Subject: Reception robot for trade fairs and foyers

Hello,

We supply equipment to exhibition hire firms, museums and hotels. They keep asking for a reception robot: it drives up to visitors, greets them on a touch screen and leads them through the hall. Visitors should see a host, not a kiosk. It has nothing to carry. We expect to sell 600 a year.

Two people lift it into a van, so it should weigh no more than 45 kg, stand no taller than 1,350 mm and fit a floor space of 550 by 550 mm. It works indoors at walking pace, 1 m/s, for six hours on a charge. Floors vary from carpet to polished stone, with ramps of 1:12 and sills up to 8 mm, and some halls have open steps that it must not drive off.

The screen should be landscape, at least 10 inches across. It should turn squarely to a visitor up to 40 degrees to either side, whose eyes are 20 to 50 degrees above it. A finger presses with up to 10 N anywhere on the screen, and the robot must neither give way nor rock.

It has to charge itself at our existing station, whose two contacts sit 128 mm apart and 56 mm above the floor and meet the robot's back. Hire crews must be able to change the battery with a hand tool.

It works among crowds and children. We need an emergency stop, and staff must be able to roll a stopped robot out of the way. Wherever the moving screen closes on the body, leave 25 mm for fingers, as ISO 13854 asks.

We aim at a factory cost below 5,500 euros, with tooling spread over four years. Processes and suppliers are up to you.

Kind regards

The designer's answer:

**Staying upright on a small base**

I start with mass and height, because they set everything below. A screen at about 1.1 m suits a standing visitor. With battery, drives and covers I budget 40 kg, or 392 N. A 10 N finger at the screen's top edge, 1.21 m up, gives 12 N m at the floor.

Two driven wheels on one axle let the robot turn on the spot. With one castor in front and one behind, the weakest tipping line runs from a wheel 180 mm out to a castor that trails in to 137 mm. It passes 109 mm from the middle, so 392 × 0.109 / 1.21 = 35 N tips the robot. Four castors move the weakest line out to 137 mm, and the push to 44 N. I take four.

Six wheels on a rigid frame would leave the driven pair hanging in any dip. Springing the castors would cure that but rock the navigation scanner, so I fix the castors and spring the drive wheels. Each hangs on a milled swing arm with stops 10 mm either way at the wheel. A coil spring gives 65 N at 142 mm from the pivot, which is 90 N at the wheel's 102 mm. The arm and motor add 35 N, so each tyre presses with 125 N and the castors carry the remaining third or so of the weight. A stiff rubber buffer over each arm is set to touch on a level floor. The wheels can drop into a dip, yet they bear at once when someone pushes the robot sideways.

**Getting over sills, and stopping before steps**

The pivot sits only 45 mm above the floor and 102 mm ahead of the axle, so forward thrust adds 45/102 = 0.44 of itself to the wheel load. At a friction of 0.4 the pair pulls 2 × 50 / (1 − 0.176) = 121 N forward, but only 2 × 50 / (1 + 0.176) = 85 N in reverse. A 50 mm castor wheel needs 1.08 times its load to climb 8 mm. If one pair carries half of the castors' 142 N, that is 77 N: comfortable forward, tight backward. So I order the hub motors with a soft tread that grips with at least 0.6, which gives 2 × 75 / (1 + 0.264) = 119 N in reverse.

A 1:12 ramp asks 33 N, or 1.3 N m a wheel. Hub motors of 6.5 inches give 4 N m, and their spring-applied brakes hold 4 N m. On a sill the 119 N take 119/2 × 0.0825 = 4.9 N m a wheel, and a wheel that lifts half the robot over an 8 mm edge takes 196 × 0.0354 = 6.9 N m; the motors' peak of 10 N m covers both for a moment. Gear motors behind the wheels lose on room: 100 mm of motor on each side would leave about 115 mm between them, and the battery is 170 mm wide. Hub motors also save a gearbox and coupling on each side, which helps the cost.

Braking from 1 m/s works in the weaker direction, and I still count it at a friction of 0.4: 85 N on 40 kg is 2.1 m/s², so 235 mm plus 50 mm of delay. Range sensors front and rear look 30 degrees down and meet the floor 450 mm beyond the leading castors. Drop sensors under the front of the chassis back them up at low speed. A laser scanner looks out through a 30 mm slot in the front of the base, and two depth cameras sit above it. Close to obstacles the robot slows to 0.3 m/s, which leaves 1.8 J for a bump. A rubber bumper with a switch strip meets it first, and an 8 mm steel beam close behind the shell passes it to the chassis.

**A head that faces people**

A fixed screen at 35 degrees would be 15 degrees off at either end of the visitors' range, and turning the whole base to face someone would sweep it past their feet. So the head pans 45 degrees each way and tilts from 17 to 57 degrees.

A finger at the head's edge, 146 mm out, puts 1.46 N m on the pan axis. A 0.8 N m planetary motor drives it through a 3:1 toothed belt; a current limit holds the axis to a rated 1.5 N m. A motor on the axis itself would fill the path that the head's cables need. Beside it, the motor leaves a spindle with a 20 mm bore. The spindle runs in two 30 × 42 × 7 bearings 69 mm apart. A 58 N shove at the screen's top loads the upper one with about 290 N, a tenth of its 2.9 kN.

In tilt, the worst finger is on the lower edge, 85 mm below the axis: 0.85 N m, plus about 0.75 N m from a head of some 1.3 kg. The axis is rated at 2.5 N m. I choose a worm gear motor because it holds the head with the power off, without a brake.

Visitors will also grab the head. Slip clutches let go at 2.2 N m in pan, 15 N at the screen's edge, and at 3 N m in tilt. Magnetic sensors on the head's side of both clutches keep the angle true after a slip. Pins stop both axes two degrees past their range.

For fingers, the head's back passes 54 mm from the tilt axis and the neck's rounded corner reaches 28 mm, which leaves 26 mm. Lower down, the neck is round inside its collar with a 3.5 mm gap at every pan angle.

**Frame and covers at 600 a year**

Four years make 2,400 sets. That is enough to spread moulds over, and moulded ABS brings its bosses, tabs and ribs with it, where formed sheet needs trimming and bonded fixings. Walls are mostly 3 mm on the body, nearly all painted, and laid out so that most screws hide inside or behind. Shoulders and two fixed arms make the figure; each arm is held by five screws from inside. One neck mould makes both halves of the neck.

Welding would need a large fixture and machining afterwards, so the frame is laser-cut plate: a 3 mm steel chassis, a 4 mm aluminium deck for the scanner and boards, and a 4 mm steel upper deck, joined by turned posts. Two 20 × 40 aluminium extrusions carry the neck. A 45 N push at the screen's top bends each with about 21 N m, under 10 MPa. Pivots and bearing seats are turned or milled aluminium and stainless steel, as they need true bores and the quantity is too small for casting dies.

**Power, wires and the stop**

Six hours at a mean 65 W is 390 Wh. A 15 Ah pack at 25.6 V holds 384 Wh and fails, so I take 20 Ah, 512 Wh. It lies low between the wheels and slides out to the rear: four screws for the door, two for the bar that clamps it. Two brass contacts with 25 mm heads meet the charging station, and a camera between them guides the robot in.

The stop button on the back opens two channels, and either one cuts the drive supply half a second later, which sets the brakes. A second button beside it lifts the brakes while held, straight from the pack.

Trunks run up the masts. The head loom passes the spindle and a hollow tilt pivot, with a braid through the tilt joint. The motor leads have slack beside the swing arms.

Assembly goes upward: chassis, wheels and beam; the scanner deck with its boards; the lower covers; the upper deck with masts. The belt cover goes on only when the plugs on the base's boards are in. Neck, body covers and head follow, then the battery. For service the rear torso comes off once the rear skirt, which overlaps it, is away; both its buttons share an inline plug.

**Checking against the brief**

- Mass: met, 40 of 45 kg, estimated.
- Height: met, 1,212 of 1,350 mm at the worst tilt.
- Floor space: met as drawn, 462 × 491 mm over covers, bumper and contacts; the wider base that stability asks for has yet to be fitted into 550 mm.
- Speed: met, 1 m/s at 116 rpm; half that down ramps.
- Six hours: not shown yet, 7.1 h on paper with a tenth of the charge kept back. Converter losses and ageing may eat 15% of that at most; the mean draw has to be measured, and the pack must grow if they eat more.
- Ramp: met, 1.3 of 4 N m.
- Carpet: to be tested, as the drag of small castors comes on top.
- Sills of 8 mm: to be tested with the soft tread, and missed wherever the floor leaves a friction of only 0.4. There I have 85 N against 77 N in reverse, and the drive wheels need a friction of 35.4/74.5 = 0.48 to climb the edge themselves, so I would promise only 5 mm. That leaves the 8 mm open: the drive wheels would have to grow to 224 mm, unless the buyer can rule out such sills on slippery floors. The soft tread's 0.6 is a quarter above that 0.48, and its 119 N in reverse is half as much again as the 77 N; it may wear faster.
- Open steps: to be tested; 285 mm of stopping against 450 mm of sight, and about 350 mm on a damp floor with a friction of 0.3. Down a damp ramp full speed would take about 650 mm, so the controller halves the speed down ramps, which takes 175 mm. Wider feet stand 232 − 137 = 95 mm further out and leave only 355 mm of sight, so the range sensors must then look further ahead, and the drop sensors must be aimed in front of the new feet.
- Screen: met, 12 inches.
- Facing visitors: met, 45 degrees each way and 17 to 57 degrees.
- A 10 N touch: met on a level floor. The pan drive holds 1.46 of 1.5 N m, with 1.8 at its peak, the tilt drive 1.6 of 2.5 N m, and sideways the castors on one side lose about 55 of their 71 N. An uneven floor can leave one of four castors on a stiff frame in the air, and the robot then rocks by that gap: how far has to be worked out, and one pair may need a rocking axle.
- Charging station: contacts met, 128 mm apart and 56 mm high; docking to be tested.
- Battery change: met, six screws.
- Emergency stop: fitted, with two channels; its stopping distance is to be tested. Should the driver not brake in the half second, it is 500 + 235 = 735 mm, and the delay must shrink.
- Rolling when stopped: met while the pack has charge. The tenth that is kept back, 51 Wh, lifts two brakes of 8 W for three hours. An empty pack needs the hand charger first, a gap that a manual release on the brakes would close.
- Finger gaps: met at the neck, 26 mm. Over the shoulders I estimate about the same, to be measured.
- Looks like a host: to be tested on visitors.
- Cost: not costed, so the 5,500 euros aren't shown; parts, assembly and tooling over 2,400 sets must be priced before release. Hub motors, moulded covers, flat laser-cut plates and shared parts serve it.

The weak spot is a hard shove. About 44 N fore and aft, or 58 N sideways, at the screen's top tips the robot. That falls short of the fifth of its weight that office equipment is expected to stand. Before release the screen must come down by 50 mm and the feet move out until every tipping line passes 0.2 × 1.16 m = 232 mm from the middle, at the price of a bulkier base among visitors' feet. Castors that trail would then swing past the 275 mm that the floor space allows, so 50 mm omni-wheels in their place have to be worked out: they reach 257 mm and leave 18 mm for cover and bumper, which take 12. At the foot of a ramp the drive wheels would use 232/24 = 9.7 of their 10 mm, so they need more drop. None of this is in the model yet, nor is the sensors' new aim: it still has the higher screen, the narrower base on trailing castors, the 10 mm of wheel drop and the sensors as first aimed.

design.py (build123d, millimetres) builds the pieces and their assembly, and ends with product, the parts list, where each made piece names the folder of its shop programs. Part 1 of 5:

FILE: design.py
"""Reception robot: two sprung hub motors, four castors, and a touch screen head that pans and tilts."""
import functools
import math

from build123d import *


X, Y, Z = Vector(1, 0, 0), Vector(0, 1, 0), Vector(0, 0, 1)
CUT, KEEP = Mode.SUBTRACT, Mode.INTERSECT
SIDES = (1, -1)  # the robot faces -y; its left is +x
FAR = 400  # beyond any cover
CLEAR = {2.2: 2.5, 2.9: 3.2, 3: 3.4, 3.5: 3.9, 4: 4.5, 4.2: 4.5, 5: 5.5, 6: 6.6, 8: 8.4}  # clearance holes
PITCH = {3: 0.5, 4: 0.7, 5: 0.8, 6: 1, 8: 1.25, 16: 1, 22: 1.5, 25: 1.5}
PILOT = {2.2: 1.75, 2.9: 2.3, 3.5: 2.8, 4.2: 3.45}  # holes for thread-forming screws

# Mouldings
WALL, INLAY, BOND, GAP, LEAN = 3, 2.5, 0.15, 0.3, 2  # wall, inlaid panel, glue line, seam, draft at the seam
SEAM_Y = 6
DRAFT, TAB_W, TAB_TIP, WINDOW_T = 0.6, 20, 6, 1.5
CORNER_R, CREASE_R, ROOT_R, SEAT_R = 1.6, 4, 1, 0.5  # inside radii: between walls, behind blunt creases, at the roots of tabs and ducts, round seats
GATE_ROOM, GATE_LIP = 0.8, 1.2  # a pocket behind a seam takes the vestige of the neighbour's gate; the lip hides it

# Base: half width, front, back, and how full the front and the back are
BASE_PLAN = (220, 230, 240, 2.5, 3.2)
BASE_Z, SLOT_Z, BELT_Z, BEVEL_Z, RIM_Z = 26, 156, 186, 258, 267
SHELL_LAND, SHELL_LAND_X = 7, 56  # beside the dock's recess the lower shell's upper edge ends blunt, so far inside its face
BAND_EDGE = [(56, 244, 8), (80, 225, 22), (193, 225, 10), (207, RIM_Z, 0)]  # half outlines are x, z, corner radius
BAND_LAND = [(-141, 222, 0), (-123, 242, 0), (-107.5, 257, 0), (-40, 258, 0), (-40, 222, 0)]  # y, z: blunts the band's ends behind the seam
EYE_AT, EYE_TURN, EYE_W, EYE_H, EYE_LENSES = (117, -197, 247), 30, 76, 18, [(19, 0), (-19, 0)]
FACET = (228, 0.44, 33)  # distance at the rim, slope, and angle from the front
RANGE_Z, RANGE_W, RANGE_H, BELT_DIMPLE = 207, 76, 9, (58, 231)
BELT_BRACKET, BELT_BRACKET_TURN, BELT_LEAN, BELT_SIDE_SCREWS = (210.1, 112), 10.2, -1.4, [(0, 11), (0, 60)]  # the screws lie so far under the upper deck
BELT_RIBS, RIB_T = range(10, 180, 40), 1.6
DOCK_EDGE, DOCK_Y, DOCK_Z = [(29, 113, 9), (46, 158, 2)], -217, 132
DOCK_LAMPS = [(31, 10.5), (23, -10.5)]
SONAR_Z, SONAR_D = 86, 20
BUMPER_Z, BUMPER_OUT, BUMPER_END = (22, 63), 9, [(-110, 10, 0), (-114, 44, 8), (-142, 70, 0)]
LEDGE, LEDGE_X = [(62.3, 1), (63, -2.8), (64.6, -2.5), (68, 1)], 193  # the lip over the bumper: heights and insets, and where it runs out
CHANNEL_X, STRIP_SPAN = 199.5, 0.152  # the switch strip reaches over both wheel tracks, by this share of the base's girth each way
COVER_EDGE = [(-82, 0, 0), (-78, 56, 12), (-12, 146, 20), (-8, 170, 12), (30, 200, 0)]  # y, z: where the wheel cover meets the lower shell
COVER_FLARE, COVER_ROOT_X, COVER_BEVEL, COVER_DIMPLE = (11, 4), 215, 25, (28, 150)
LIGHT_EDGE = [(-100, 56, 0), (-46, 50, 4), (-18, 88, 10), (-20, 106, 6), (-3, 134, 3), (-30, 150, 0)]
LIGHT_GATE = (-47.5, 50.2)  # y, z: the diffuser's lowest point
LIGHT_AT, LIGHT_LEAN, LIGHT_HOLES = (208.4, -36, 88), 35, (-22, 18)
DOOR_X, DOOR_SCREW_X, DOOR_SCREW_Z, REAR_DOCK_Y = 120, 48, 33, 243

# Body: height, half width, front, back, and how full the front and the back are
BODY = [(250, 219, 234, 237, 2.6, 3.3), (300, 191, 201, 211, 2.6, 3.2), (350, 165, 174, 175, 2.6, 2.9), (400, 144, 155, 145, 2.6, 2.6),
        (450, 128, 140, 124, 2.6, 2.4), (500, 115, 129, 109, 2.6, 2.3), (550, 106, 120, 99, 2.6, 2.2), (600, 101, 115, 92, 2.6, 2.2),
        (650, 101, 114, 90, 2.6, 2.2), (700, 106, 117, 91, 2.6, 2.2), (750, 113, 120, 94, 2.6, 2.2), (800, 120, 123, 98, 2.6, 2.2),
        (850, 125, 128, 101, 2.6, 2.2), (900, 128, 134, 103, 2.6, 2.2), (950, 128, 136, 104, 2.6, 2.2), (1000, 127, 136, 104, 2.6, 2.2)]
SKIRT_TOP, TORSO_Z = 625, 592
WAIST_NOTCH = [(-46, 640, 0), (-30, 600, 10), (SEAM_Y, 597, 0), (26, 599, 10), (40, 640, 0)]
SKIRT_SCREWS, SKIRT_SCREW_Y, SEAM_PLUG, SEAM_PLUG_D = (318, 442, 577), 17, (13, 589), 4
SKIRT_BOSS, SKIRT_WELL, LUG, LUG_DEPTH, INSERT_D = (100, -170, 292), (100, 190, 281), (2.3, 10), 2.1, 4
APRON_OPENING, APRON_BEVEL = [(67, 347, 40), (78, 500, 400), (85, 640, 0)], 1.6
APRON_EDGE = [(76, 338, 48), (86, 500, 400), (89, 585, 0), (89, 622, 0), (58, 655, 0)]
APRON_LAND = [(-114, 438, 0), (-109.8, 460, 0), (-75.5, 540, 200), (-57, 590, 100), (-54, 622, 0), (-62, 628, 0), (0, 634, 0), (0, 428, 0)]  # y, z: blunts its sides under the skirt
TORSO_LAND = [(-58, 588, 0), (-53.5, 620, 0), (-61, SKIRT_TOP, 0), (-80, SKIRT_TOP, 0), (-80, 588, 0)]  # likewise the torso's edges beside it
SCOOP_EDGE, SCOOP_Z, SCOOP_DEPTH = [(54, 366, 20), (64, 520, 1)], (366, 460), 12
SHIELD_EDGE = [(67, 655.5, 24), (77, 870, 0), (77, 1000, 0)]
VISOR_EDGE = [(47, 842, 14), (68, 868, 6), (77, 869, 0), (77, 1000, 0)]
SHIELD_SLOT, SHIELD_CUSP_X = (52, 8), 52.5  # the torso's cusps between shield and apron end blunt
BED_WINDOW, BED_WINDOWS = (104, 70, 12), (715, 805)  # behind the shield
FLANK_X, FLANK_TURN = 100, 3  # the flat behind each arm
FLANK_EDGE = [(30, 560, 0), (0, 655, 60), (0, 838, 110), (44, 975, 0)]
CREASE, CREASE_Z, CREASE_SLOPE = (128, 134, 104, 2.6, 2.2), 938, 0.27
CREASE_BLEND = [(2.6, 0), (0.3, 0.8), (-1.7, 2.5)]  # drop and inset
CROWN, CROWN_Z, CROWN_SLOPE, CAP_T = (87, 86, 84, 4, 2.3), 968, 0.36, 2.2
CHEST_Y, CHEST_BOSSES, CHEST_TAB = -52, [(82, 690)], (52, -70)
BACK_Y, BACK_WELLS = 50, [(25, 676), (25, 784)]
SEAM_RIBS = {-1: (680, 725, 765), 1: (695, 755, 815)}  # their heights in the front and the rear half
SEAM_RIB_EDGE = [(-7, -6, 0), (-4.5, -6, 0), (-3.4, -3, 0), (-3.3, GAP, 0), (0, GAP, 0), (0, 110, 0), (-8.2, 110, 0)]  # from the flank and the seam
STOP_AT, RELEASE_AT = (0, 92, 812), (56, 84, 836)
SHOULDER_WELL = (60, 79, 960)

# Arms: outline as y, z; the outer face is an arc seen from the front
ARM_EDGE = [(17, 930, 8), (-64, 874, 24), (-59, 770, 150), (-81, 640, 10), (-17, 642, 40), (17, 750, 160)]
ARM_OUT, ARM_R, ARM_CROWN_Z = 33, 700, 825
ARM_BACK = [(2, 600, 0), (2, 655, 60), (15, 760, 200), (15, 872, 20), (25.7, 915.5, 0), (45, 919, 0)]  # the top ends in a land
ELBOW_SCREW, ARM_ROOT, ARM_PITCH, ARM_RIB = (-22, 700), (-26, 798), 32, (6, 1)  # the ribs start so far from the flank, so thick
ARM_SCREWS = [ELBOW_SCREW, *[(ARM_ROOT[0] + a * ARM_PITCH / 2, ARM_ROOT[1] + b * ARM_PITCH / 2) for a in SIDES for b in SIDES]]
ARM_BRACKET, ARM_BRACKET_FOOT = (48, 32, 51), [(14, 24), (-14, 24)]
PAD_EDGE, PAD_WALL = [(40, 776, 0), (-110, 770, 0), (-110, 690, 0), (-58, 654, 20), (40, 640, 0)], 2

# Neck and head
PAN_Y, TILT_Z, TILT_BACK = 32, 1068, 19
PAN_RANGE, TILT_RANGE, OVERRUN = 45, (17, 57), 2  # on its stops the head leaves 25 mm for fingers over the shoulders (ISO 13854)
NECK_R, NECK_WALL, NECK_Z, NECK_HOLE = 38.5, 2.5, 934, 33
COLLAR_R, COLLAR_Z, COLLAR_SLOPE = 42, 983, 0.3
NECK_FLAT, NECK_SCREWS, NECK_TOP_SCREW = 23, (939, 947), (24, TILT_Z - 22)  # the flats leave 25 mm for fingers behind the head (ISO 13854)
NECK_ROUND_Z, NECK_RAMP = COLLAR_Z + COLLAR_SLOPE * (PAN_Y + COLLAR_R), 18  # the neck is round up to the collar's highest point, so no finger gets between them
NECK_EDGE = [(-45, 900, 0), (-45, NECK_ROUND_Z, 0), (-NECK_FLAT, NECK_ROUND_Z + NECK_RAMP, 10), (-NECK_FLAT, TILT_Z + 21, 7.5), (45, TILT_Z + 23, 0), (45, 900, 0)]  # y, z
HEAD_W, HEAD_H, HEAD_T, HEAD_R, BEZEL_T = 292, 208, 23, 20, 10
AXIS_DOWN, AXIS_BEHIND = 19, 77  # the tilt axis from the middle of the glass
LIT_W, LIT_H, LIT_UP, GLASS_T = 266, 150, -2, 1.1
CAMERA_AT, LIGHT_SENSOR_X, TAPE_T, HEAD_RIDGE = (-57, 89), 19, 0.5, (36, 4, 1.5, -18, HEAD_H / 2 - 0.5)
HEAD_SLOT = [(22, -BEZEL_T - 1, 0), (20, 2 - BEZEL_T, 1), (-43, 2 - BEZEL_T, 1), (-45, -BEZEL_T - 1, 0)]  # y, z: in each side, at the seam
DISPLAY_EDGE, DISPLAY_Z = (LIT_W + 10, LIT_H + 13, 1, 0, LIT_UP), -1.5 * INLAY - TAPE_T
HEAD_SCREWS = [(x, y) for x in (-122, 122) for y in (-93, 93)] + [(0, 93)]
SPINE_SCREWS = [(x, y) for x in (-28, 28) for y in (-72, 78)]
EAR_X, EAR_R, HINGE_CAP_H, HINGE_CAP_SCREWS = 44, 15, 20, [(44, 10), (44, -10)]

# Running gear
WHEEL_D, WHEEL_W, WHEEL_X, AXLE_D, AXLE_FLAT, AXLE_OUT = 165, 45, 180, 16, 6.5, 56  # 6.5 inch hub motor
AXLE_Z = WHEEL_D / 2
SWING_X, SWING_W, SWING_RANGE, PIVOT_Y, PIVOT_Z, PIN_D, BUSH_D = 140, 24, 5.6, -102, 45, 10, 12  # a low pivot, so that thrust lifts the frame by only 0.44 of itself
CLAMP_Z, CLAMP_T, CLAMP_SCREWS = AXLE_Z - AXLE_FLAT, 8, [(0, 17), (0, -17)]
SPRING_Y, SPRING_Z, SPRING_D, SPRING_WIRE, SEAT_T, SEAT_H = 40, 94, 20, 1.8, 2, 10
SPRING_COILS, SPRING_FREE = 11, 91  # 1.61 N/mm: each drive wheel carries 125 N, the castors a third of the weight
RIDE_Y, RIDE_Z, RIDE_D, RIDE_H, RIDE_STUD = -8, 102, 30, 40, (8, 20)  # a rubber buffer is set to touch each arm on a level floor, so that the drive wheels bear a push from the side
BUFFER_Y, BUFFER_H, BUFFER_STUD = 100, 15, 10
WHEEL_WELL = [(35, 106, 8), (35, 122, 4), (88, 122, 8), (88, FAR, 0)]  # in the chassis, as y, x
SWING_EDGE = [(PIVOT_Y - 11, PIVOT_Z - 11, 10), (-90, PIVOT_Z - 11, 20), (-32, CLAMP_Z + 0.5, 6), (26, CLAMP_Z + 0.5, 10), (60, 83, 10), (82, 107.5, 8), (118, 107.5, 2), (118, 114, 2),
              (68, 114, 6), (55, SPRING_Z, 5.5), (26, SPRING_Z, 5.5), (19, RIDE_Z, 5), (-34, RIDE_Z, 20), (-96, PIVOT_Z + 11, 10), (PIVOT_Y - 11, PIVOT_Z + 11, 10)]
AXLE_SLOT = (AXLE_D, 40, AXLE_D / 2, 0, AXLE_Z + AXLE_D / 2 - 20)
FORK_GAP, FORK_W, FORK_L, FORK_H, FORK_FLOOR, FORK_R = 26.3, 42, 26, 35, 4, 2
FORK_SCREWS = [(x, y) for x in (-17, 17) for y in (-8.5, 8.5)]
CASTORS = [(s * x, y) for x, y in ((86, -160), (135, 160)) for s in SIDES]  # they swivel 5 mm or more from covers and frame

# Frame
SHEET, BEND_R, PLATE, BOARD_T, STANDOFF = 2, 2, 4, 1.6, 10
STANDOFF_D, CLINCH_D = {3: 4.2, 4: 7.1}, {3: 4.2, 4: 5.4, 6: 8.75}  # seats of press-in parts, by thread
CHASSIS_Z, DECK_Z, UPPER_Z, TOP_Z = 70, 149, 260, 856
CHASSIS_TOP, DECK_TOP, UPPER_TOP = CHASSIS_Z + 3, DECK_Z + PLATE, UPPER_Z + PLATE
POSTS, FRONT_POSTS, POST_D = [(x, y) for y in (-75, 75) for x in (105, -105)], [(48, -160), (-48, -160)], 16
LOWER_POST, UPPER_POST = (POST_D, DECK_Z - CHASSIS_TOP, 6), (POST_D, UPPER_Z - DECK_TOP, 6)  # diameter, length, thread
MAST_X, MAST_Y, MAST_W, MAST_D, MAST_PORT = 50, -30, 20, 40, 14.5
MAST_SECTION, MAST_THREAD = [(MAST_W, MAST_D, 4), (MAST_W - 2 * WALL, 2 * MAST_PORT - 11, 1.5)], 18
GUSSET_L, GUSSET_H, GUSSET_FOOT, GUSSET_LEG = 180, 120, [(78, 15), (-78, 15)], [(y, z) for y in (13, -13) for z in (30, 105)]
BACK_POSTS = [(MAST_X, z) for _, z in BACK_WELLS]
BACK_POST, SHOULDER_POST = (11, BACK_Y - SHEET - MAST_Y - MAST_D / 2, 4), (11, SHOULDER_WELL[2] - TOP_Z - PLATE, 4)
SHELL_TABS, COVER_TABS, COVER_TOP_TAB = [(45, -211), (175, -134)], [(199, 104), (174, 164)], (204, 76)
BELT_FLANGE, BELT_SCREWS, BAND_TABS, BAND_TAB_T = 30, [(197, 5), (120, 205)], [(40, -206), (172, -122)], 1.7
GROMMET_D, DECK_GROMMETS, UPPER_GROMMETS = 28, [(105, 44), (-105, 44), (105, -42), (-105, -42), (112, 198), (-112, 198)], [(19, -62), (-19, -62), (80, 110), (-80, 110), (60, 190)]
TOP_GROMMET = (18, -78)
WIRE_HOLE, WIRE_HOLES, TIE_MOUNT = 20, [(-96, 205), (28, -180), (96, 205)], (19, 4.5)
ANGLE_FOOT = 15  # from an angle's upright to the screws in its foot
LINER_X, LINER_Y, LINER_WING, LINER_Z, LINER_SCREWS = 205.5, -88, 98, (5, 50), [(150, ANGLE_FOOT), (-150, ANGLE_FOOT)]
PANEL_Y, PANEL_Z = 236, 171
SHORT_FOOT, WIDE_FOOT = [(7, ANGLE_FOOT), (-7, ANGLE_FOOT)], [(22, ANGLE_FOOT), (-22, ANGLE_FOOT)]
HANGER_FOOT, BELT_FOOT = [(22, 34), (-22, 34)], [(0, 37), (0, 49)]
BEAM_Z, BEAM_T, BEAM_INSET, BEAM_BOLTS, CASTOR_BAY = 44, 8, 3, [(26, -212), (140, -174), (178, -112)], 94  # the beam behind the bumper hangs under the chassis
BEAM_BREAK = 0.3  # a hand that lifts the robot meets the beam: its edges are broken
BEAM_EDGE = [(10, -209, 4), (18, -198, 6), (75, -198, 0), (120, -163, 0), (161, -163, 6), (161, -126, 6), (167, -120, 4), (167, -101, 5), (FAR, -101, 0), (FAR, FAR, 0)]

# Electrics
BATTERY, BATTERY_Z, TRAY_FEET = (170, 250, 64), 81, [(x, y) for x in (-65, 65) for y in (-95, 95)]
BATTERY_PAD, PAD_SQUEEZE, BATTERY_END = (50, 30, 6), 2, BATTERY[1] / 2  # the bar presses the pack into the pad on its stop
TRAY_SIDE, TRAY_Y, TRAY_WING, TRAY_RAMP = 22, (-120, 88, 97), (26, 14), (150, 20, 15)  # the mouth's wings: length, splay; its ramp: width, length, slope
STRAP = [(-35, 0, 0), (-22, 34, 14), (22, 34, 14), (35, 0, 0)]
BAR_SCREW, BAR_T = (110, 89), 3
CONTACT_AT, CONTACT_D, CARRIER_Y, CARRIER_T, CARRIER_SCREWS = (64, 56), 25, 228, 14, [(11, 221), (-11, 221)]
CARRIER_FACE = (34, 44, 2, 0, CHASSIS_Z - 22)
SWITCH_X, JACK_X, BUMPER_LEAD_X, BUMPER_LEAD_Z = 16, -18, 25, 39
LIDAR_Y, LIDAR_HOLES = -150, 56
DRIVER_Y, DRIVER, DRIVER_HOLES = -5, (150, 97, 31), (140, 70)
COMPUTER_Y, COMPUTER, VESA = 85, (110, 100, 45), 75
FAN_AT, FAN_HOLES = (140, 5), 50
DROP_SENSORS, DROP_HOLES = [(0, -200, 0), (150, -146, 90), (-150, -146, 90)], [(13, 0), (-13, 0)]
EYE_HOLES, DOCK_HOLES, HANGER_Y, RANGE_HOLES = [(25, -17), (-25, -17)], [(20, 18), (-20, 18)], -218, [(22, 0), (-22, 0)]
RANGE_SENSOR, RANGE_DOWN, RANGE_DROP = (80, 18, 26), 30, 41
POWER_AT, POWER_BOARD = (-62, 133), (172, 92)
POWER_SUPPORTS = [(-6, 24), (14.5, -33)]  # from the board's middle: standoffs that take the push on the main fuse and the battery's and the drive's plugs
CONTROL_AT, CONTROL_BOARD = (78, 133), (100, 80)
NECK_BOARD_Z, NECK_BOARD, LIGHT_BOARD, BOARD_EDGE = 730, (70, 100), (72, 10), 4.5
SPEAKER_AT, DUCT_D, DUCT_GAP, GASKET_T = (41, 730), 74, 4, 3
TABLET_AT, TABLET, CAMERA_HOLES, MIC_AT, MIC_PITCH = (0, 10), (66, 100), 24, (48, 89), 16
MIC_PORTS, TAIL_AT = [(MIC_AT[0] + MIC_PITCH * (k - 1.5), MIC_AT[1]) for k in range(4)], (0, -92)

# Pan and tilt drives. Turned pieces are lists of diameter, from, to
PAN_BEARING, TILT_BEARING, TILT_SEAT = (30, 42, 7), (15, 24, 5), 23.99  # ISO 15 series 618; one ring of each is a light press fit, the other slides
PAN_TOP, FLANGE_CIRCLE, PAN_STOP_Z, PAN_PIN_R = 932, 60, 921, 29
PAN_PIN, TILT_PIN, PIN_UNDER = (6, 30), (3, 8), 0.02  # ISO 8734 pins, in holes that are reamed under size
HOUSING_OUT = [(47, TOP_Z, TOP_Z + PLATE), (70, TOP_Z + PLATE, TOP_Z + 12), (50, TOP_Z + 12, PAN_TOP)]
HOUSING_IN = [(41.99, TOP_Z, TOP_Z + 7), (39, TOP_Z + 7, PAN_TOP - 7), (42.02, PAN_TOP - 7, PAN_TOP)]
SPINDLE_END, SPINDLE_THREAD, SPINDLE_SHOULDER, SPINDLE_FLATS = 825, 831, 849.5, 23
SPINDLE_OUT = [(24.98, SPINDLE_END, SPINDLE_SHOULDER), (29.98, SPINDLE_SHOULDER, TOP_Z - 1.7), (28.6, TOP_Z - 1.7, TOP_Z - 0.1), (29.98, TOP_Z - 0.1, TOP_Z + 8),
               (29.6, TOP_Z + 8, PAN_TOP - 8), (30.01, PAN_TOP - 8, PAN_TOP), (33, PAN_TOP, NECK_Z), (71.9, NECK_Z, 952)]
SPINDLE_IN = [(20, SPINDLE_END, 952)]
PULLEY_TEETH, PULLEY_Z, BELT_W, BELT_SPAN, BELT_PITCH, PITCH_LINE = (16, 48), 835.5, 9, 58, 3, 0.38  # HTD 3M, 216 long
SLIDE, SLIDE_T, SLIDE_PLAY, SLIDE_SCREWS = (66, 40, 5), 3, 3, [(x, y) for x in (-26, 26) for y in (-13, 13)]  # the pan motor's plate slides to tension the belt
# Pan clutch: two nested disc springs press with 220 N on two linings of 16.6 mm mean radius, which slip at 2.2 N m: 96 N in the belt, 0.73 N m at the gearbox.
PAN_LINING, PAN_DISC, PAN_DISC_H, PAN_NUT, PULLEY_BUSH = (40, 25.2), (39.6, 25.5, 0.5), 0.7, (25, 32, 4), (25, 28, 10)
# Each axis has a ring magnet on the head's side of its clutch, and a sensor beside it that reads the angle without homing.
ANGLE_SENSOR, ANGLE_HOLES, ANGLE_GAP, MAGNET_T, PAN_MAGNET_D, TILT_MAGNET_D = (30, 14, 3), [(18, 0), (26, 0)], 3, 3.5, 36, 30
CHEEK_PORT_Z, CHEEK_PORT_D, EAR_SLOT = 970, 11, 7
CHEEK_T, CHEEK_Z, CHEEK_SCREWS, DRIVE_CHEEK_X, PIVOT_CHEEK_X = 7, 938, [(8.5, 945), (-8.5, 945)], 20, -21
CHEEK_DOWEL, DOWEL_AT = (4, 10), (0, 945)
CHEEK_EDGE, CHEEK_BORE = [(NECK_FLAT - NECK_WALL, CHEEK_Z, 1), (NECK_FLAT - NECK_WALL, TILT_Z + 18, 5.5)], 21.5
TILT_MOTOR_HOLES, TILT_BOSS = [(y, z) for y in (-15, 15) for z in (-35, 13)], (13, 1.2)
HUB_D, HUB_CIRCLE, HUB_ANGLES, HUB_SET_X, TILT_PIN_R = 24, 18, (0, 120, 240), 32.6, 15.5
PIVOT_OUT, PIVOT_IN = [(14.98, 23.3, 28.4), (17.5, 28.4, 29.2), (32, 29.2, 31.5), (26, 31.5, 32.3), (HUB_D, 32.3, EAR_X)], [(12, 23.3, EAR_X)]  # it floats 0.4 in its bearing
# Tilt clutch: two disc springs press with 550 N on two linings of 9 mm mean radius, which slip at 3 N m. That spares the worm, and lets a hand move the head.
LINING_T, DISC, DISC_H, STUD_D, STUD_PITCH, STUD_FLATS, STUD_THREAD = 1, (20, 10.2, 0.8), 1.07, 10, 1, (8.5, EAR_X + 4.5), EAR_X + 7
CLUTCH_EDGE, CLUTCH_SCREWS = [(EAR_R, -EAR_R, EAR_R), (EAR_R, 29, 3), (4, 40, 3)], [(24, 10), (24, -10), (34, 0)]
DRIVE_HUB_OUT, DRIVE_HUB_BORE = [(14.98, 22.3, 27), (17.5, 27, 28), (HUB_D, 28, EAR_X + SHEET - LINING_T), (STUD_D, EAR_X + SHEET - LINING_T, EAR_X + 15.5)], (8, 13.5)
PIN_OUT = [(9.96, -25, -22.15), (8, -22.15, -21.1), (9.96, -21.1, 21.1), (8, 21.1, 22.15), (9.96, 22.15, 25)]
SEAT_OUT, SEAT_IN = [(22, 0, SEAT_T), (15.6, SEAT_T, SEAT_H)], [(CLEAR[4], 0, SEAT_H)]
CONTACT_OUT, CONTACT_SEAT = [(8.08, -CARRIER_T - 0.2, 0), (16, 0, 16), (CONTACT_D, 16, 24)], 8

# Plugs (width, height, depth in the socket), and the sockets of bought units in their own frames: kind, mouth, way out, row
PLUG = {"XT60": (13.5, 6.3, 8), "XT30": (10.2, 5.2, 6), "MR30": (11.7, 5.5, 6), "USB-A": (13, 5.7, 12), "USB-C": (8.4, 2.6, 6.5), "RJ45": (11.7, 6.6, 13),
        "FFC 30": (15.5, 0.5, 3), "FFC 6": (3.5, 0.5, 3)}
PLUG_ROWS = {"XH": (2.5, 2.3, 5.7, 5), "PH": (2, 1.8, 4.5, 4.5), "GH": (1.25, 1.2, 4.2, 3), "SH": (1, 1, 2.8, 2.5), "VH": (3.96, 0, 8.5, 7)}
DRIVER_SOCKETS = {"supply": ("XT30", (-30, 38, DRIVER[2]), Z, X), "can": ("JST XH 3", (30, 38, DRIVER[2]), Z, X), "stop": ("JST PH 2", (-8, 38, DRIVER[2]), Z, X),
                  **{f"phases {s}": ("MR30", (s * 52, 22, DRIVER[2]), Z, Y) for s in SIDES}, **{f"encoder {s}": ("JST PH 8", (s * 52, -6, DRIVER[2]), Z, Y) for s in SIDES}}
COMPUTER_SOCKETS = {**{f"usb {k}": ("USB-A", (x, -50, z), -Y, X) for k, (x, z) in enumerate([(18, 31), (18, 13), (-18, 31), (-18, 13)])},
                    "usb 4": ("USB-A", (-18, 50, 13), Y, X), "supply": ("JST VH 2", (-55, 34, 28), -X, Y), "ethernet": ("RJ45", (44, -20, 45), Z, Y), "serial": ("JST XH 3", (55, 34, 28), X, Y)}
TABLET_SOCKETS = {"supply": ("JST PH 4", (-33, 5, 3.8), -X, Y), "ethernet": ("JST GH 4", (-33, 17, 3.8), -X, Y),
                  "left speaker": ("JST PH 2", (-33, 27, 3.8), -X, Y), "right speaker": ("JST PH 2", (-33, 36, 3.8), -X, Y), "touch": ("FFC 6", (0, -50, 3.8), -Y, X),
                  "display": ("FFC 30", (33, -20, 3.8), X, Y), "microphones": ("JST GH 5", (33, 30, 3.8), X, Y), "camera": ("JST GH 4", (-18, 50, 3.8), Y, X)}
BATTERY_SOCKET, BATTERY_DATA_SOCKET = ("XT60", (-62, BATTERY_END, 26), Y, X), ("JST XH 3", (62, BATTERY_END, 30), Y, X)
LIDAR_SOCKET = ("JST GH 5", (0, 38.5, 13), Y, X)
EYE_SOCKET = ("USB-C", (0, -3, -26), -Z, X)
DOCK_SOCKET = ("JST GH 4", (0, 27, -4), Y, X)
RANGE_SOCKET = ("JST GH 4", (0, 0, 0), Y, X)
SONAR_SOCKET = ("JST PH 3", (0, 0, -22), -Z, X)
DROP_SOCKET = ("JST PH 3", (0, 0, 0), Z, X)
PAN_MOTOR_SOCKET = ("JST PH 6", (0, -16, -69.5), -Y, X)
TILT_MOTOR_LEAD = ("lead", (-104, 0, -16.5), -X, Y)
DISPLAY_SOCKET = ("FFC 30", (119, TABLET_AT[1] - 20, -11), -X, Y)
CAMERA_SOCKET = ("JST GH 4", (0, -5, -3.7), -Y, X)
MIC_SOCKET = ("JST GH 5", (0, -5, 8.2), -Y, X)

# The nets of each plug, from pin 1; "-" is an empty way. The charge inputs have 2 ways, the computer 3 and the main switch 4, so their leads can't be swapped.
NETS = {"battery": "GND VBAT", "drive": "GND VDRIVE", "dock": "VDOCK GND", "charger": "VJACK GND", "switch": "VFUSED V24 - -", "computer": "+12V GND -",
        "control": "+12V +5V GND BAT_SENSE DRIVE_SENSE DRIVE_ON DOCK_SENSE JACK_SENSE RUN_ON MID_SENSE BRAKE_OFF CUT_SENSE",
        "trunk": "+12VH +12VH GND STOP_A GND STOP_B", "return": "STOP_C GND VFREE VPUSH", "brake": "BRAKE+ BRAKE-", "can": "CANH CANL GND", "serial": "RS_TX RS_RX GND",
        "ethernet": "ETH_TX+ ETH_TX- ETH_RX+ ETH_RX-", "range": "+5V GND RANGE_TX RANGE_RX", "light": "+12V LIGHT", "fan": "+12V FAN",
        "floor": "+5V GND DROP1 +5V GND DROP2 +5V GND DROP3 +5V GND SONAR GND BUMPER", "stop": "STOP_A +12VH STOP_B VMOTOR - VFREE VPUSH",
        "pan angle": "+3V3 GND PAN_ANGLE", "tilt angle": "+3V3 GND TILT_ANGLE", "sound": "SPK_L1 SPK_L2 SPK_R1 SPK_R2",
        "enable": "STOP_B GND", "rear range": "+5V GND REAR_TX REAR_RX", "pan": "PAN_M1 GND PAN_A PAN_B +3V3 PAN_M2", "tilt": "TILT_M1 GND TILT_A TILT_B +3V3 TILT_M2"}
NETS["signal"], NETS["head"] = f"{NETS['ethernet']} {NETS['can']}", f"{NETS['ethernet']} +12VH +12VH GND GND {NETS['sound']}"

# Sockets on the made boards: family, nets, and x, y and turn from the board's middle
POWER_PLUGS = {"J1": ("XT60", "battery", 0, 38, 0), "J2": ("XT30", "drive", -3, -39, 0), "J3": ("VH", "dock", -50, 38, 180), "J4": ("VH", "charger", 44, 38, 0),
               "J5": ("VH", "switch", 61, 26, 90), "J6": ("VH", "computer", -32, 14, 270), "J7": ("XH", "trunk", -32, -20, 270), "J8": ("XH", "control", 62, -11.25, 90),
               "J9": ("PH", "enable", 10, -39, 0), "J10": ("XH", "return", 78, 26, 90), "J11": ("XH", "brake", 70, -40, 0), "J12": ("XH", "brake", -38, -40.5, 180)}
CONTROL_PLUGS = {"J1": ("XH", "control", -43, -11.25, 90), "J2": ("XH", "can", -22, -33, 0), "J3": ("XH", "can", -22, 33, 0), "J4": ("XH", "serial", 14, 33, 0),
                 "J5": ("PH", "floor", 21, -33, 0), "J6": ("PH", "range", -6, -33, 0), "J7": ("PH", "light", 43, -12, 90), "J8": ("PH", "light", -35, -33, 0),
                 "J9": ("PH", "fan", 43, 4, 90), "J10": ("PH", "fan", -43, 12, 90), "J12": ("XH", "can", 43, 16, 90), "J13": ("PH", "rear range", -35, 33, 0)}
NECK_PLUGS = {"J1": ("XH", "trunk", 14, -42, 0), "J2": ("PH", "signal", 6, 33, 0), "J3": ("PH", "pan", -16, 43, 0), "J4": ("PH", "tilt", -16, 33, 0),
              "J5": ("PH", "head", 11, 43, 0), "J6": ("XH", "stop", -14, -42, 0), "J7": ("PH", "sound", 28, 12, 90), "J9": ("PH", "pan angle", 29, -1, 90),
              "J10": ("PH", "tilt angle", 29, 25, 90), "J11": ("XH", "return", -28, -11, 90)}

# Swivel castor as sold
CASTOR_D = 50  # wheel diameter
CASTOR_W = 20  # tread width
CASTOR_H = 70  # total height, floor to plate top
CASTOR_PL = 60  # plate length
CASTOR_PW = 60  # plate width
CASTOR_PT = 2  # plate thickness
CASTOR_HX = 48  # bolt holes apart, along the plate's length
CASTOR_HY = 48  # bolt holes apart, along its width
CASTOR_HOLE = 6.2  # bolt hole
CASTOR_OFF = 23  # axle behind the swivel axis
CASTOR_HUB = 25  # hub length, between the fork's legs
CASTOR_AXLE = 6  # axle bolt
CASTOR_T = 2  # fork sheet thickness
CASTOR_RACE = 40  # diameter of the swivel bearing
CASTOR_RH = 8  # height of the swivel bearing

# Pan gear motor as sold
GEAR_MOTOR_D = 32  # gearbox diameter
GEAR_MOTOR_GEARS = 33.5  # gearbox length
GEAR_MOTOR_CAN = 31  # motor diameter
GEAR_MOTOR_CAN_L = 31  # motor length behind the gearbox
GEAR_MOTOR_SHAFT = 6  # shaft diameter
GEAR_MOTOR_FLAT = 5.5  # shaft over its flat
GEAR_MOTOR_SHAFT_L = 21  # shaft's end from the front
GEAR_MOTOR_FLAT_L = 17  # length of the flat
GEAR_MOTOR_BOSS = 16  # boss round the shaft, diameter
GEAR_MOTOR_BOSS_H = 2  # boss height
GEAR_MOTOR_RING = 26  # circle of the four M3 threads, diameter
GEAR_MOTOR_ENCODER = 10  # length of the encoder

# Speaker as sold
SPEAKER_W = 78  # frame's width, both ways
SPEAKER_DEEP = 34  # depth behind the flange
SPEAKER_CUT = 73  # cut-out
SPEAKER_PITCH = 63  # between the screw holes, both ways
SPEAKER_HOLE = 4  # screw hole
SPEAKER_TRAY = 20  # basket depth
SPEAKER_MAG = 50  # magnet diameter
SPEAKER_MAG_T = 8  # magnet thickness
SPEAKER_MAG_ID = 22  # magnet's hole
SPEAKER_PLATE = 3  # thickness of each steel plate at the magnet

# Stop button as sold
STOP_BUTTON_D = 22  # threaded body in the hole
STOP_BUTTON_COLLAR = 29.5  # collar diameter
STOP_BUTTON_COLLAR_H = 11  # collar height
STOP_BUTTON_HEAD = 40  # mushroom head diameter
STOP_BUTTON_HEAD_H = 19  # head height
STOP_BUTTON_RISE = 39  # head's top above the panel, without a key
STOP_BUTTON_TRAVEL = 5  # travel to the latch
STOP_BUTTON_KEY_D = 0  # lock barrel in the head, 0 for twist release
STOP_BUTTON_PANEL = 2  # panel thickness that it is drawn for
STOP_BUTTON_MAX_PANEL = 5  # thickest panel
STOP_BUTTON_NUT = 29  # fixing ring diameter
STOP_BUTTON_NUT_H = 6  # fixing ring height
STOP_BUTTON_DEEP = 47  # depth behind the panel's front, without solder tabs
STOP_BUTTON_BLOCK_W = 10  # width of one contact block
STOP_BUTTON_BLOCK_L = 38  # length of the contact blocks
STOP_BUTTON_BLOCKS = 2  # contact blocks side by side
STOP_BUTTON_SCREW = 5.5  # head of a terminal screw, turned from behind (0: solder tabs)
STOP_BUTTON_TERM_W = 0  # solder tab's width (0: screw terminals)
STOP_BUTTON_TERM_T = 0  # solder tab's thickness
STOP_BUTTON_TERM_L = 0  # solder tab's length

# Brake release button as sold
RELEASE_BARREL = 16  # barrel thread, major diameter
RELEASE_HEAD = 18  # head diameter
RELEASE_HEAD_H = 2  # head height
RELEASE_BUTTON = 12  # button diameter
RELEASE_RAISE = 0.3  # how far the button stands above the head
RELEASE_TRAVEL = 2.5  # button travel
RELEASE_THREAD_L = 15  # threaded length behind the panel's front
RELEASE_DEPTH = 26  # depth behind the panel's front, without the tabs
RELEASE_TABS = [[-4.0, 0], [0, 0], [4.0, 0]]  # tabs' places, x and y
RELEASE_TAB_L = 7  # tab length
RELEASE_NUT = 18  # nut across flats
RELEASE_PANEL = 2  # panel thickness for which the nut is drawn
RELEASE_RING = []  # diameter of the light ring, on lit sizes

# Main switch as sold
SWITCH_L = 21  # rim length, in front of the panel
SWITCH_W = 15  # rim width
SWITCH_RIM = 2  # rim thickness
SWITCH_CUT_L = 19.2  # cut-out length
SWITCH_CUT_W = 13  # cut-out width
SWITCH_PANEL_MIN = 0.8  # thinnest panel
SWITCH_PANEL_MAX = 2.5  # thickest panel
SWITCH_DEPTH = 12.5  # body depth behind the panel's front, without the tabs
SWITCH_TILT = 10  # tilt of the rocker to either side
SWITCH_TAB_W = 4.8  # width of the push-on tabs
SWITCH_TAB_L = 7.5  # length of the tabs
SWITCH_TABS = [[0, 0], [7, 0]]  # tabs' places, x and y


# Sketches and features that the pieces share

def mirrored(half):
    """A whole outline from its right half."""
    return [*half, *[(-u, v, r) for u, v, r in reversed(half)]]


def pairs(points):
    """Each point and its twin across the middle."""
    return [(s * p[0], *p[1:]) for p in points for s in SIDES]


def grid(du, dv, u=0, v=0):
    return [(u + a * du / 2, v + b * dv / 2) for a in SIDES for b in SIDES]


def polar(r, angles, u=0, v=0):
    return [(u + r * math.cos(math.radians(a)), v + r * math.sin(math.radians(a))) for a in angles]


def level(z):
    return Plane.XY.offset(z)


def front(y):
    """Sketch plane x, z at y; it faces forward."""
    return Plane.XZ.offset(-y)


def side(x):
    """Sketch plane y, z at x."""
    return Plane.YZ.offset(x)


def outline(plane, corners, grow=0.0):
    """A face from corners (u, v, radius), moved outward by grow."""
    points = [Vector(u, v) for u, v, _ in corners]
    hand = math.copysign(1, sum(a.cross(b).Z for a, b in zip(points, points[1:] + points[:1])))
    turns = []
    for k, p in enumerate(points):
        a, b = (p - points[k - 1]).normalized(), (points[(k + 1) % len(points)] - p).normalized()
        p += (a + b).cross(Z) * (hand * grow / (1 + a.dot(b)))
        half = math.radians(a.get_angle(b)) / 2
        r = corners[k][2] and max(corners[k][2] + grow * hand * math.copysign(1, a.cross(b).Z), 0.5)
        turns.append([p - a * r * math.tan(half), p + (b - a).normalized() * r * (1 / math.cos(half) - 1), p + b * r * math.tan(half)] if r else [p])
    edges = []
    for turn, following in zip(turns, turns[1:] + turns[:1]):
        if len(turn) > 1:
            edges.append(Edge.make_three_point_arc(*turn))
        if (following[0] - turn[-1]).length > 1e-6:
            edges.append(Edge.make_line(turn[-1], following[0]))
    return plane * Face(Wire(edges))


def oblong(w, h, r=0, u=0, v=0):
    return [(u + a * w / 2, v + b * h / 2, r) for a, b in ((1, -1), (1, 1), (-1, 1), (-1, -1))]


def prism(plane, corners, depth, grow=0.0):
    return Solid.extrude(outline(plane, corners, grow), plane.z_dir * depth)


def drafted(plane, corners, depth, angle, grow=0.0):
    """A prism that widens by its draft angle away from the plane."""
    more = abs(depth) * math.tan(math.radians(angle))
    return Solid.make_loft([outline(plane, corners, grow).outer_wire(), outline(plane.offset(depth), corners, grow + more).outer_wire()], True)


def room(x=(-FAR, FAR), y=(-FAR, FAR), z=(-FAR, 4 * FAR)):
    """A box between limits."""
    return Solid.make_box(*(abs(b - a) for a, b in (x, y, z)), Plane(tuple(min(v) for v in (x, y, z))))


def rod(at, way, d, length, draft=0.0):
    """A cylinder from a point, or a cone that widens by draft."""
    plane = Plane(Vector(at), z_dir=way)
    return Solid.make_cone(d / 2, d / 2 + length * math.tan(math.radians(draft)), length, plane) if draft else Solid.make_cylinder(d / 2, length, plane)


def drill(plane, points, d, depth):
    """Holes that go into the piece behind the plane (before it, if depth is negative)."""
    add([rod(plane.from_local_coords(p[:2]), plane.z_dir * -math.copysign(1, depth), d, abs(depth)) for p in points], mode=CUT)


def boss(at, way, screw, within):
    """A cored screw boss from its seat at `at` into the wall."""
    add((rod(at, way, min(2 * screw + 0.6, 8.4), 60, DRAFT) - rod(at, way, PILOT[screw] + 0.1, 60, -DRAFT)) & within)


def tab(at, way, within, up=1, thick=INLAY):
    """A forked tab for an M4 screw at `at`, which lies on a deck and runs along `way` into the wall."""
    wedge = drafted(side(-TAB_TIP), oblong(TAB_W, thick - 0.18, 0, 0, thick / 2 + 0.02), 76, DRAFT)
    slot = prism(level(-1), [(-10, -3, 0), (CLEAR[4] / 2, -2.1, 2), (CLEAR[4] / 2, 2.1, 2), (-10, 3, 0)], 6)
    add((Plane(Vector(at), x_dir=way, z_dir=Z * up) * (wedge - slot)) & within)


def tab_notches(top, tabs, way):
    """Notches in a deck's edge for the roots of a pair of covers' tabs."""
    for x, y in pairs(tabs):
        pad(Plane((x, y, top), x_dir=(math.copysign(way.X, x), way.Y, 0)), oblong(60, TAB_W + 6, 2, 38), -PLATE, CUT)


def arc_points(plan, z, way, lean=0.0, slope=0.0, mid=SEAM_Y):
    """Half of a rounded-square section, from +x round the front (way -1) or the back (1) to -x."""
    depth, n = (plan[1] + mid, plan[3]) if way < 0 else (plan[2] - mid, plan[4])
    points = []
    for c, s in polar(1, [k * 180 / 16 for k in range(17)]):
        r = (abs(c) ** n + abs(s) ** n) ** (-1 / n)
        y = mid + way * depth * r * s
        points.append(Vector((plan[0] - depth * math.tan(math.radians(lean)) * r * s) * r * c, y, z + slope * y))
    return points


def ring_points(plan, z, inset=0.0, **shape):
    plan = (*(v - inset for v in plan[:3]), *plan[3:])
    ahead, behind = arc_points(plan, z, -1, **shape), arc_points(plan, z, 1, **shape)
    return behind[8:16] + ahead[:0:-1] + behind[:8]


def ring(plan, z, inset=0.0, start=0, **shape):
    points = ring_points(plan, z, inset, **shape)
    return Wire([Edge.make_spline(points[start:] + points[:start], periodic=True, parameters=list(range(33)))])


def base(*profile, start=0, r=0):
    """The base's plan, lofted through (height, inset) pairs; r rounds the creases and the top edge."""
    if not r:
        return Solid.make_loft([ring(BASE_PLAN, z, inset, start) for z, inset in profile], True)
    section = outline(Plane.XY, [(*profile[0], 0), *[(*p, r) for p in profile[1:]], (profile[-1][0], FAR, 0), (profile[0][0], FAR, 0)])
    strips = [[edge @ t for t in ((0, 1) if edge.geom_type == GeomType.LINE else (0, 1 / 3, 2 / 3, 1))] for edge in section.edges() if edge.center().Y < FAR / 4]
    sides = [Shell.make_loft([ring(BASE_PLAN, p.X, p.Y, start) for p in strip], len(strip) == 2).face() for strip in strips]
    return Solid(Shell([*sides, *[Face(ring(BASE_PLAN, p.X, p.Y, start)) for p in (strips[0][0], strips[-1][-1])]]))


@functools.cache
def hull(way, inset=0.0):
    """The front (-1) or rear (1) half of the body, inset from the torso's skin; it reaches a little past the seam."""
    wires, mid = [], SEAM_Y - way * (2 + inset / 4)
    for k, row in enumerate(BODY):
        below, above = BODY[max(k - 1, 0)], BODY[min(k + 1, len(BODY) - 1)]
        plan = [row[i] - inset * math.hypot(1, (above[i] - below[i]) / (above[0] - below[0])) for i in (1, 2, 3)]
        points = arc_points((*plan, *row[4:]), row[0], way, LEAN, mid=mid)
        ends = [Vector(-math.tan(math.radians(LEAN)), way * s, 0) * abs(points[8].Y - mid) * (math.pi / 16) for s in SIDES]
        wires.append(Wire([Edge.make_spline(points, ends, parameters=list(range(17)), scale=False), Edge.make_line(points[-1], points[0])]))
    return Solid.make_loft(wires)


def half(way, z=(-FAR, 4 * FAR), gap=GAP):
    """The room on one side of the body's seam."""
    return room(y=(SEAM_Y + way * gap, way * FAR), z=z)


def on_skin(body, start, way):
    """Where a line from outside meets a body, and the outward normal there."""
    point, normal = min(body.find_intersection_points(Axis(start, way)), key=lambda hit: (hit[0] - Vector(start)).length)
    return point, normal * -math.copysign(1, normal.dot(way))


def creases(shape, way, least=6):
    """The edges where two faces meet, at so many degrees or more, in a ridge (way 1) or in an inside corner (-1)."""
    met, found = {}, ShapeList()
    for face in shape.faces():
        for edge in face.edges():
            normal = face.normal_at(edge @ 0.5)
            if way * normal.cross(met.setdefault(edge, normal)).dot(edge % 0.5) > math.sin(math.radians(least)):
                found.append(edge)
    return found


def corners_at(shape, points, reach):
    """The inside corners within reach of any of the points."""
    return [edge for edge in creases(shape, -1) if any((edge.bounding_box().center() - Vector(p)).length < reach for p in points)]


def eased(body, r, z):
    """A cover's room with its ridges between two heights rounded."""
    return body.fillet(r, [edge for edge in creases(body, 1) if z[0] < (edge @ 0.5).Z < z[1]])


def other_hand(piece):
    with BuildPart() as twin:
        add(piece)
        mirror(about=Plane.YZ, mode=Mode.REPLACE)
    return twin.part


def tap(plane, points, d, depth):
    """Blind threads that go into the piece behind the plane, with the tap drill's run-out and point."""
    core, deep = (d - PITCH[d]) / 2, depth + 3 * PITCH[d]
    shape = Solid.revolve(outline(Plane.XZ, [(r, -z, 0) for r, z in ((0, 0), (d / 2, 0), (d / 2, depth), (core, depth), (core, deep), (0, deep + 0.6 * core))]), 360, Axis.Z)
    add([plane * Pos(*p[:2]) * shape for p in points], mode=CUT)


def reamed(plane, d, depth, run_out):
    """A blind reamed hole behind the plane's origin, with the drill's run-out and point."""
    core, deep = d / 2 - 0.1, depth + run_out
    corners = [(r, -z, 0) for r, z in ((0, 0), (d / 2, 0), (d / 2, depth), (core, depth), (core, deep), (0, deep + 0.37 * core))]
    add(plane * Solid.revolve(outline(Plane.XZ, corners), 360, Axis.Z), mode=CUT)


def under(z):
    """A level plane that faces down, for patterns that are symmetric in x."""
    return Plane((0, 0, z), x_dir=-X, z_dir=-Z)


def stepped(steps, way=1, edge=0.4):
    """Radius and height along a turned outside (way 1) or bore (-1), with lead-in chamfers."""
    points = []
    for k, (d, low, high) in enumerate(steps):
        for z, other, inward in ((low, k - 1, 1), (high, k + 1, -1)):
            beside = steps[other] if 0 <= other < len(steps) else None
            free = high - low > 1.9 and (not beside or way * (d - beside[0]) > 2.5)
            points += [(d / 2 - way * edge, z), (d / 2, z + inward * edge)][::inward] if free else [(d / 2, z)]
    return points


def turned(outside, inside=None):
    bore = stepped(inside, -1) if inside else [(0, outside[0][1]), (0, outside[-1][2])]
    spun(stepped(outside) + bore[::-1])


def spun(points, mode=Mode.ADD):
    revolve(outline(Plane.XZ, [(*p, 0)[:3] for p in points]), Axis.Z, mode=mode)


def pad(plane, corners, depth, mode=Mode.ADD):
    extrude(outline(plane, corners), abs(depth), dir=plane.z_dir * math.copysign(1, depth), mode=mode)


def deck(z, thickness, inset):
    """A plate that follows the base's plan in arcs."""
    p = ring_points(BASE_PLAN, z, inset)
    extrude(Face(Wire([Edge.make_three_point_arc(p[k], p[k + 1], p[(k + 2) % 32]) for k in range(0, 32, 2)])), thickness, dir=Z)


def angle(width, foot, leg, x=0, lean=0):
    """Bent sheet: the foot lies on z = 0 toward +y, the upright stands at y = 0 and may lean over the foot."""
    c, s = polar(1, [lean])[0]
    pad(side(x - width / 2), [(0, 0, BEND_R + SHEET), (foot, 0, 0), (foot, SHEET, 0), (SHEET * (1 + s) / c, SHEET, BEND_R),
                              (leg * s + SHEET * c, leg * c - SHEET * s, 0), (leg * s, leg * c, 0)], width)


def upright(lean, place=Plane.XY):
    """The outer face of an angle's upright; y runs along it from the foot."""
    return Plane(place.location * Rot(90 - lean, 0, 0))


def flange(plane, width, leg, fold):
    """Bent sheet: a flange toward +y from the x axis of a plane, which is a flat's underside; it folds up, or down if fold is negative."""
    (c, s), half_turn = polar(1, [fold])[0], math.tan(math.radians(abs(fold) / 2))
    lower, upper = (BEND_R + SHEET, BEND_R)[::1 if fold > 0 else -1]
    y, z = lower * half_turn * (1 + c) + leg * c, (lower * half_turn + leg) * s
    pad(Plane(plane.location * side(-width / 2).location),
        [(0, 0, 0), (lower * half_turn, 0, lower), (y, z, 0), (y - SHEET * s, z + SHEET * c, 0), (upper * half_turn, SHEET, upper), (0, SHEET, 0)], width)

def channel(plane, inside, leg, length):
    """Bent sheet: a U whose floor's inner face lies on the sketch's x axis."""
    x = inside / 2
    pad(plane, [(x + SHEET, -SHEET, BEND_R + SHEET), (x + SHEET, leg, 0), (x, leg, 0), (x, 0, BEND_R),
                (-x, 0, BEND_R), (-x, leg, 0), (-x - SHEET, leg, 0), (-x - SHEET, -SHEET, BEND_R + SHEET)], length)


def at(x=0, y=0, z=0, turn=0):
    """A level plane, turned about z."""
    return Plane((x, y, z), x_dir=X.rotate(Axis.Z, turn))


def seen_from_above(plane, points):
    return [tuple(plane.from_local_coords(p))[:2] for p in points]


def board_holes(size, centre=(0, 0)):
    return grid(size[0] - 2 * BOARD_EDGE, size[1] - 2 * BOARD_EDGE, *centre)


# Base covers. Each *_body(w) is the cover's outer shape, w inside its skin.

DOCK_CAMERAS = [at(0, DOCK_Y, DOCK_Z), at(0, REAR_DOCK_Y, CHASSIS_Z - DECK_Z + DOCK_Z, 180)]  # one finds the dock; the other, between the contacts, guides the robot onto it
TO_REAR_DOCK = DOCK_CAMERAS[1].location * DOCK_CAMERAS[0].location.inverse()
TO_REAR = at(0, BASE_PLAN[2] - BASE_PLAN[1], 0, 180).location


def dock_recess(w):
    return drafted(front(DOCK_Y + w), mirrored(DOCK_EDGE), 24, 35, 0.5 * w)


def dock_opening():
    return Compound([prism(front(DOCK_Y + 10), oblong(32, 26, 4, 0, DOCK_Z), 40), *[rod((x, DOCK_Y + 10, DOCK_Z + z), -Y, 6, 12) for x, z in pairs(DOCK_LAMPS)]])


def behind_cover_edge(shift=0.0):
    return [*[(y + shift, z, r) for y, z, r in COVER_EDGE], (2 * FAR, COVER_EDGE[-1][1], 0), (2 * FAR, 0, 0)]


@functools.cache
def lower_body(w, r=0):
    shell = base((0, w - 1), (SLOT_Z - 4 - 0.4 * w, w), (SLOT_Z + 4 + w, 8 + 2.4 * w), r=r)
    return shell - dock_recess(w)


def make_lower_shell():
    with BuildPart() as shell:
        add(lower_body(0))
        add(lower_body(WALL, CREASE_R), mode=CUT)
        add(room(z=(BASE_Z, SLOT_Z)), mode=KEEP)
        add(prism(side(-FAR), behind_cover_edge(-GAP), 2 * FAR), mode=CUT)
        fillet(creases(shell.part, -1), CORNER_R)
        for x, y in pairs(SHELL_TABS):
            tab((x, y, CHASSIS_Z), -Y, lower_body(WALL / 2), up=-1)
        fillet(creases(shell.part, -1), ROOT_R)
        add((base(*LEDGE) & drafted(front(-BASE_PLAN[1] - 10), oblong(2 * LEDGE_X - 4, 40, 0, 0, BUMPER_Z[1]), -130, 1)) - lower_body(WALL / 2))
        fillet(creases(shell.part, -1).sort_by(SortBy.LENGTH)[-2:], SEAT_R)
        add(base((SLOT_Z - 8, SHELL_LAND), (SLOT_Z + 8, SHELL_LAND)) - room(x=(-SHELL_LAND_X, SHELL_LAND_X)), mode=CUT)
        add(dock_opening(), mode=CUT)
        drill(front(-FAR), [(0, SONAR_Z)], SONAR_D, FAR)
        drill(front(-FAR), [(BUMPER_LEAD_X, BUMPER_LEAD_Z)], 8, FAR)  # for the bumper's lead
    return shell.part


def bumper_body(w):
    low, high = BUMPER_Z
    return base((low + w, 2 + w), (low + 4 + w, w - BUMPER_OUT), (high - 8 - w, w - BUMPER_OUT + 1), (high + 2 - w, 2 + w))


def bumper_span(w=0.0):
    return prism(side(-FAR), [*[(y - w, z, r) for y, z, r in BUMPER_END], (-FAR, 70, 0), (-FAR, 10, 0)], 2 * FAR)


def bumper_channel(grow=0.0):
    """For the switch strip"""
    return bumper_body(4.5 - grow) & room(x=(-CHANNEL_X - grow, CHANNEL_X + grow))


def make_bumper():
    with BuildPart() as bumper:
        add(bumper_body(0) & bumper_span())
        add(lower_body(-BOND), mode=CUT)
        add(bumper_channel(), mode=CUT)
    return bumper.part


@functools.cache
def rear_body(w, start=0, r=0):
    return base((5, w - COVER_FLARE[0] - 1), (BELT_Z - 14, w - COVER_FLARE[1]), (BELT_Z + 8, w + 2), start=start, r=r)


def behind_bevel(w):
    way = Vector(1, 1 / math.tan(math.radians(COVER_BEVEL)), 0)
    edge = outline(side(COVER_ROOT_X - 1.1 * w), behind_cover_edge())
    return Solid.extrude(edge.translate(way * -130), way * 180)


@functools.cache
def cover_body(w):
    return rear_body(w) & behind_bevel(w)


@functools.cache
def cover_wall():
    inside = rear_body(WALL, r=2 * CREASE_R) & behind_bevel(WALL)
    wall = (cover_body(0) - inside) & prism(side(DOOR_X), behind_cover_edge(GAP), FAR) & room(z=(BASE_Z - 4, BELT_Z - 2 * GAP))
    return wall.fillet(CREASE_R, creases(wall, -1))


@functools.cache
def make_wheel_cover_left():
    with BuildPart() as cover:
        add(cover_wall())
        for x, y in COVER_TABS:
            tab((x, y, CHASSIS_Z), X, cover_body(WALL / 2), up=-1)
        tab((*COVER_TOP_TAB, DECK_TOP), X, cover_body(WALL / 2))
        fillet(creases(cover.part, -1), ROOT_R)
        add(prism(side(0), LIGHT_EDGE, FAR), mode=CUT)
        add(prism(side(0), oblong(8, 2 * GATE_ROOM, 0.5, *LIGHT_GATE), FAR) & rear_body(WALL / 2 + 0.1), mode=CUT)  # room for the diffuser's gate
        add(rod((BASE_PLAN[0], *COVER_DIMPLE), X, 8, 20, 10) - rear_body(0.7), mode=CUT)
    return cover.part


def make_wheel_cover_right():
    return other_hand(make_wheel_cover_left())


def light_plane(s=1):
    """The underside of a light board; x runs up along the light."""
    return Plane((s * LIGHT_AT[0], *LIGHT_AT[1:]), x_dir=Z.rotate(Axis.X, -LIGHT_LEAN), z_dir=X * s)


@functools.cache
def make_diffuser_left():
    with BuildPart() as diffuser:
        add(cover_wall())
        add(prism(side(0), LIGHT_EDGE, FAR, -0.1), mode=KEEP)
        for u in LIGHT_HOLES:
            boss(light_plane().from_local_coords((u, 0, BOARD_T)), X, 2.2, cover_body(WALL / 2))
    return diffuser.part


def make_diffuser_right():
    return other_hand(make_diffuser_left())


def door_screws():
    """Where the door's wells bear: two on the switch panel, one on each contact carrier."""
    return pairs([(DOOR_SCREW_X, PANEL_Y, PANEL_Z), (CONTACT_AT[0], CARRIER_Y, DOOR_SCREW_Z)])


def door_body(w):
    return rear_body(w, 16) - TO_REAR_DOCK * dock_recess(w) - [rod((x, y + WALL - w, z), Y, 9 + 1.5 * w, 60, 1) for x, y, z in door_screws()]


def make_battery_door():
    with BuildPart() as door:
        add(door_body(0))
        add(door_body(WALL), mode=CUT)
        add(room((2 * GAP - DOOR_X, DOOR_X - 2 * GAP), (100, FAR), (BASE_Z - 4, BELT_Z - 2 * GAP)), mode=KEEP)
        fillet(corners_at(door.part, [Vector(point) + Y * WALL for point in door_screws()], GAP), SEAT_R)
        fillet(creases(door.part, -1), CORNER_R)
        add([rod(Vector(point) - Y, Y, CLEAR[4], WALL + 2) for point in door_screws()], mode=CUT)
        drill(front(FAR), pairs([CONTACT_AT]), CONTACT_D + 2, -FAR)
        add(TO_REAR_DOCK * dock_opening(), mode=CUT)
        add(prism(front(FAR), oblong(70, 22, 5, 0, PANEL_Z), FAR), mode=CUT)
    return door.part


def belt_body(w, top=RIM_Z, r=0):
    return base((BELT_Z - w, w - 1), (RANGE_Z + 0.6, w - 0.7), (BEVEL_Z - 0.4 * w, w + 0.5), (top - w, 0.5 + 0.8 * (top - BEVEL_Z) + 0.5 * w), r=r)


def band_room(grow=0.0, above=()):
    return Solid.extrude_taper(outline(Plane((0, -BASE_PLAN[1] - 2, 0), x_dir=-X, z_dir=Y), mirrored([*BAND_EDGE, *above]), grow), Y * 220, DRAFT)


def band_notch(grow=0.0):
    return band_room(2 * GAP + grow, [(BAND_EDGE[-1][0] + 4, RIM_Z + 30, 0)])


def range_mouth():
    """The flared slot in the middle of the belt."""
    return drafted(front(WALL + 3 - BASE_PLAN[1]), oblong(RANGE_W - 3, RANGE_H - 3, 2.9, 0, RANGE_Z), 10, 42)


def belt_brackets():
    x, y = BELT_BRACKET
    return [Plane((s * x, y, UPPER_Z), x_dir=(Y * -s).rotate(Axis.Z, s * BELT_BRACKET_TURN), z_dir=-Z) for s in SIDES]


@functools.cache
def belt_side_screws():
    """Place and outward normal of the four screws in the belt's sides."""
    return [on_skin(belt_body(0), face.from_local_coords((*p, 30)), -face.z_dir) for place in belt_brackets() for face in [upright(BELT_LEAN, place)] for p in BELT_SIDE_SCREWS]


def belt_rib(turn):
    """It locates the skirt's rim"""
    way, low, high = X.rotate(Axis.Z, turn), RIM_Z - 1, RIM_Z + 6
    foot, top = (on_skin(hull(1, GAP), way * FAR + Z * z, -way)[0].dot(way) for z in (low, high))
    rib = prism(front(5), [(foot - 14, low, 0), (foot, low, 0), (top, high, 0), (foot - 13, high, 0)], 10)
    return (rib & drafted(level(high + 1), oblong(60, RIB_T, 0, foot), -10, 1)).rotate(Axis.Z, turn)
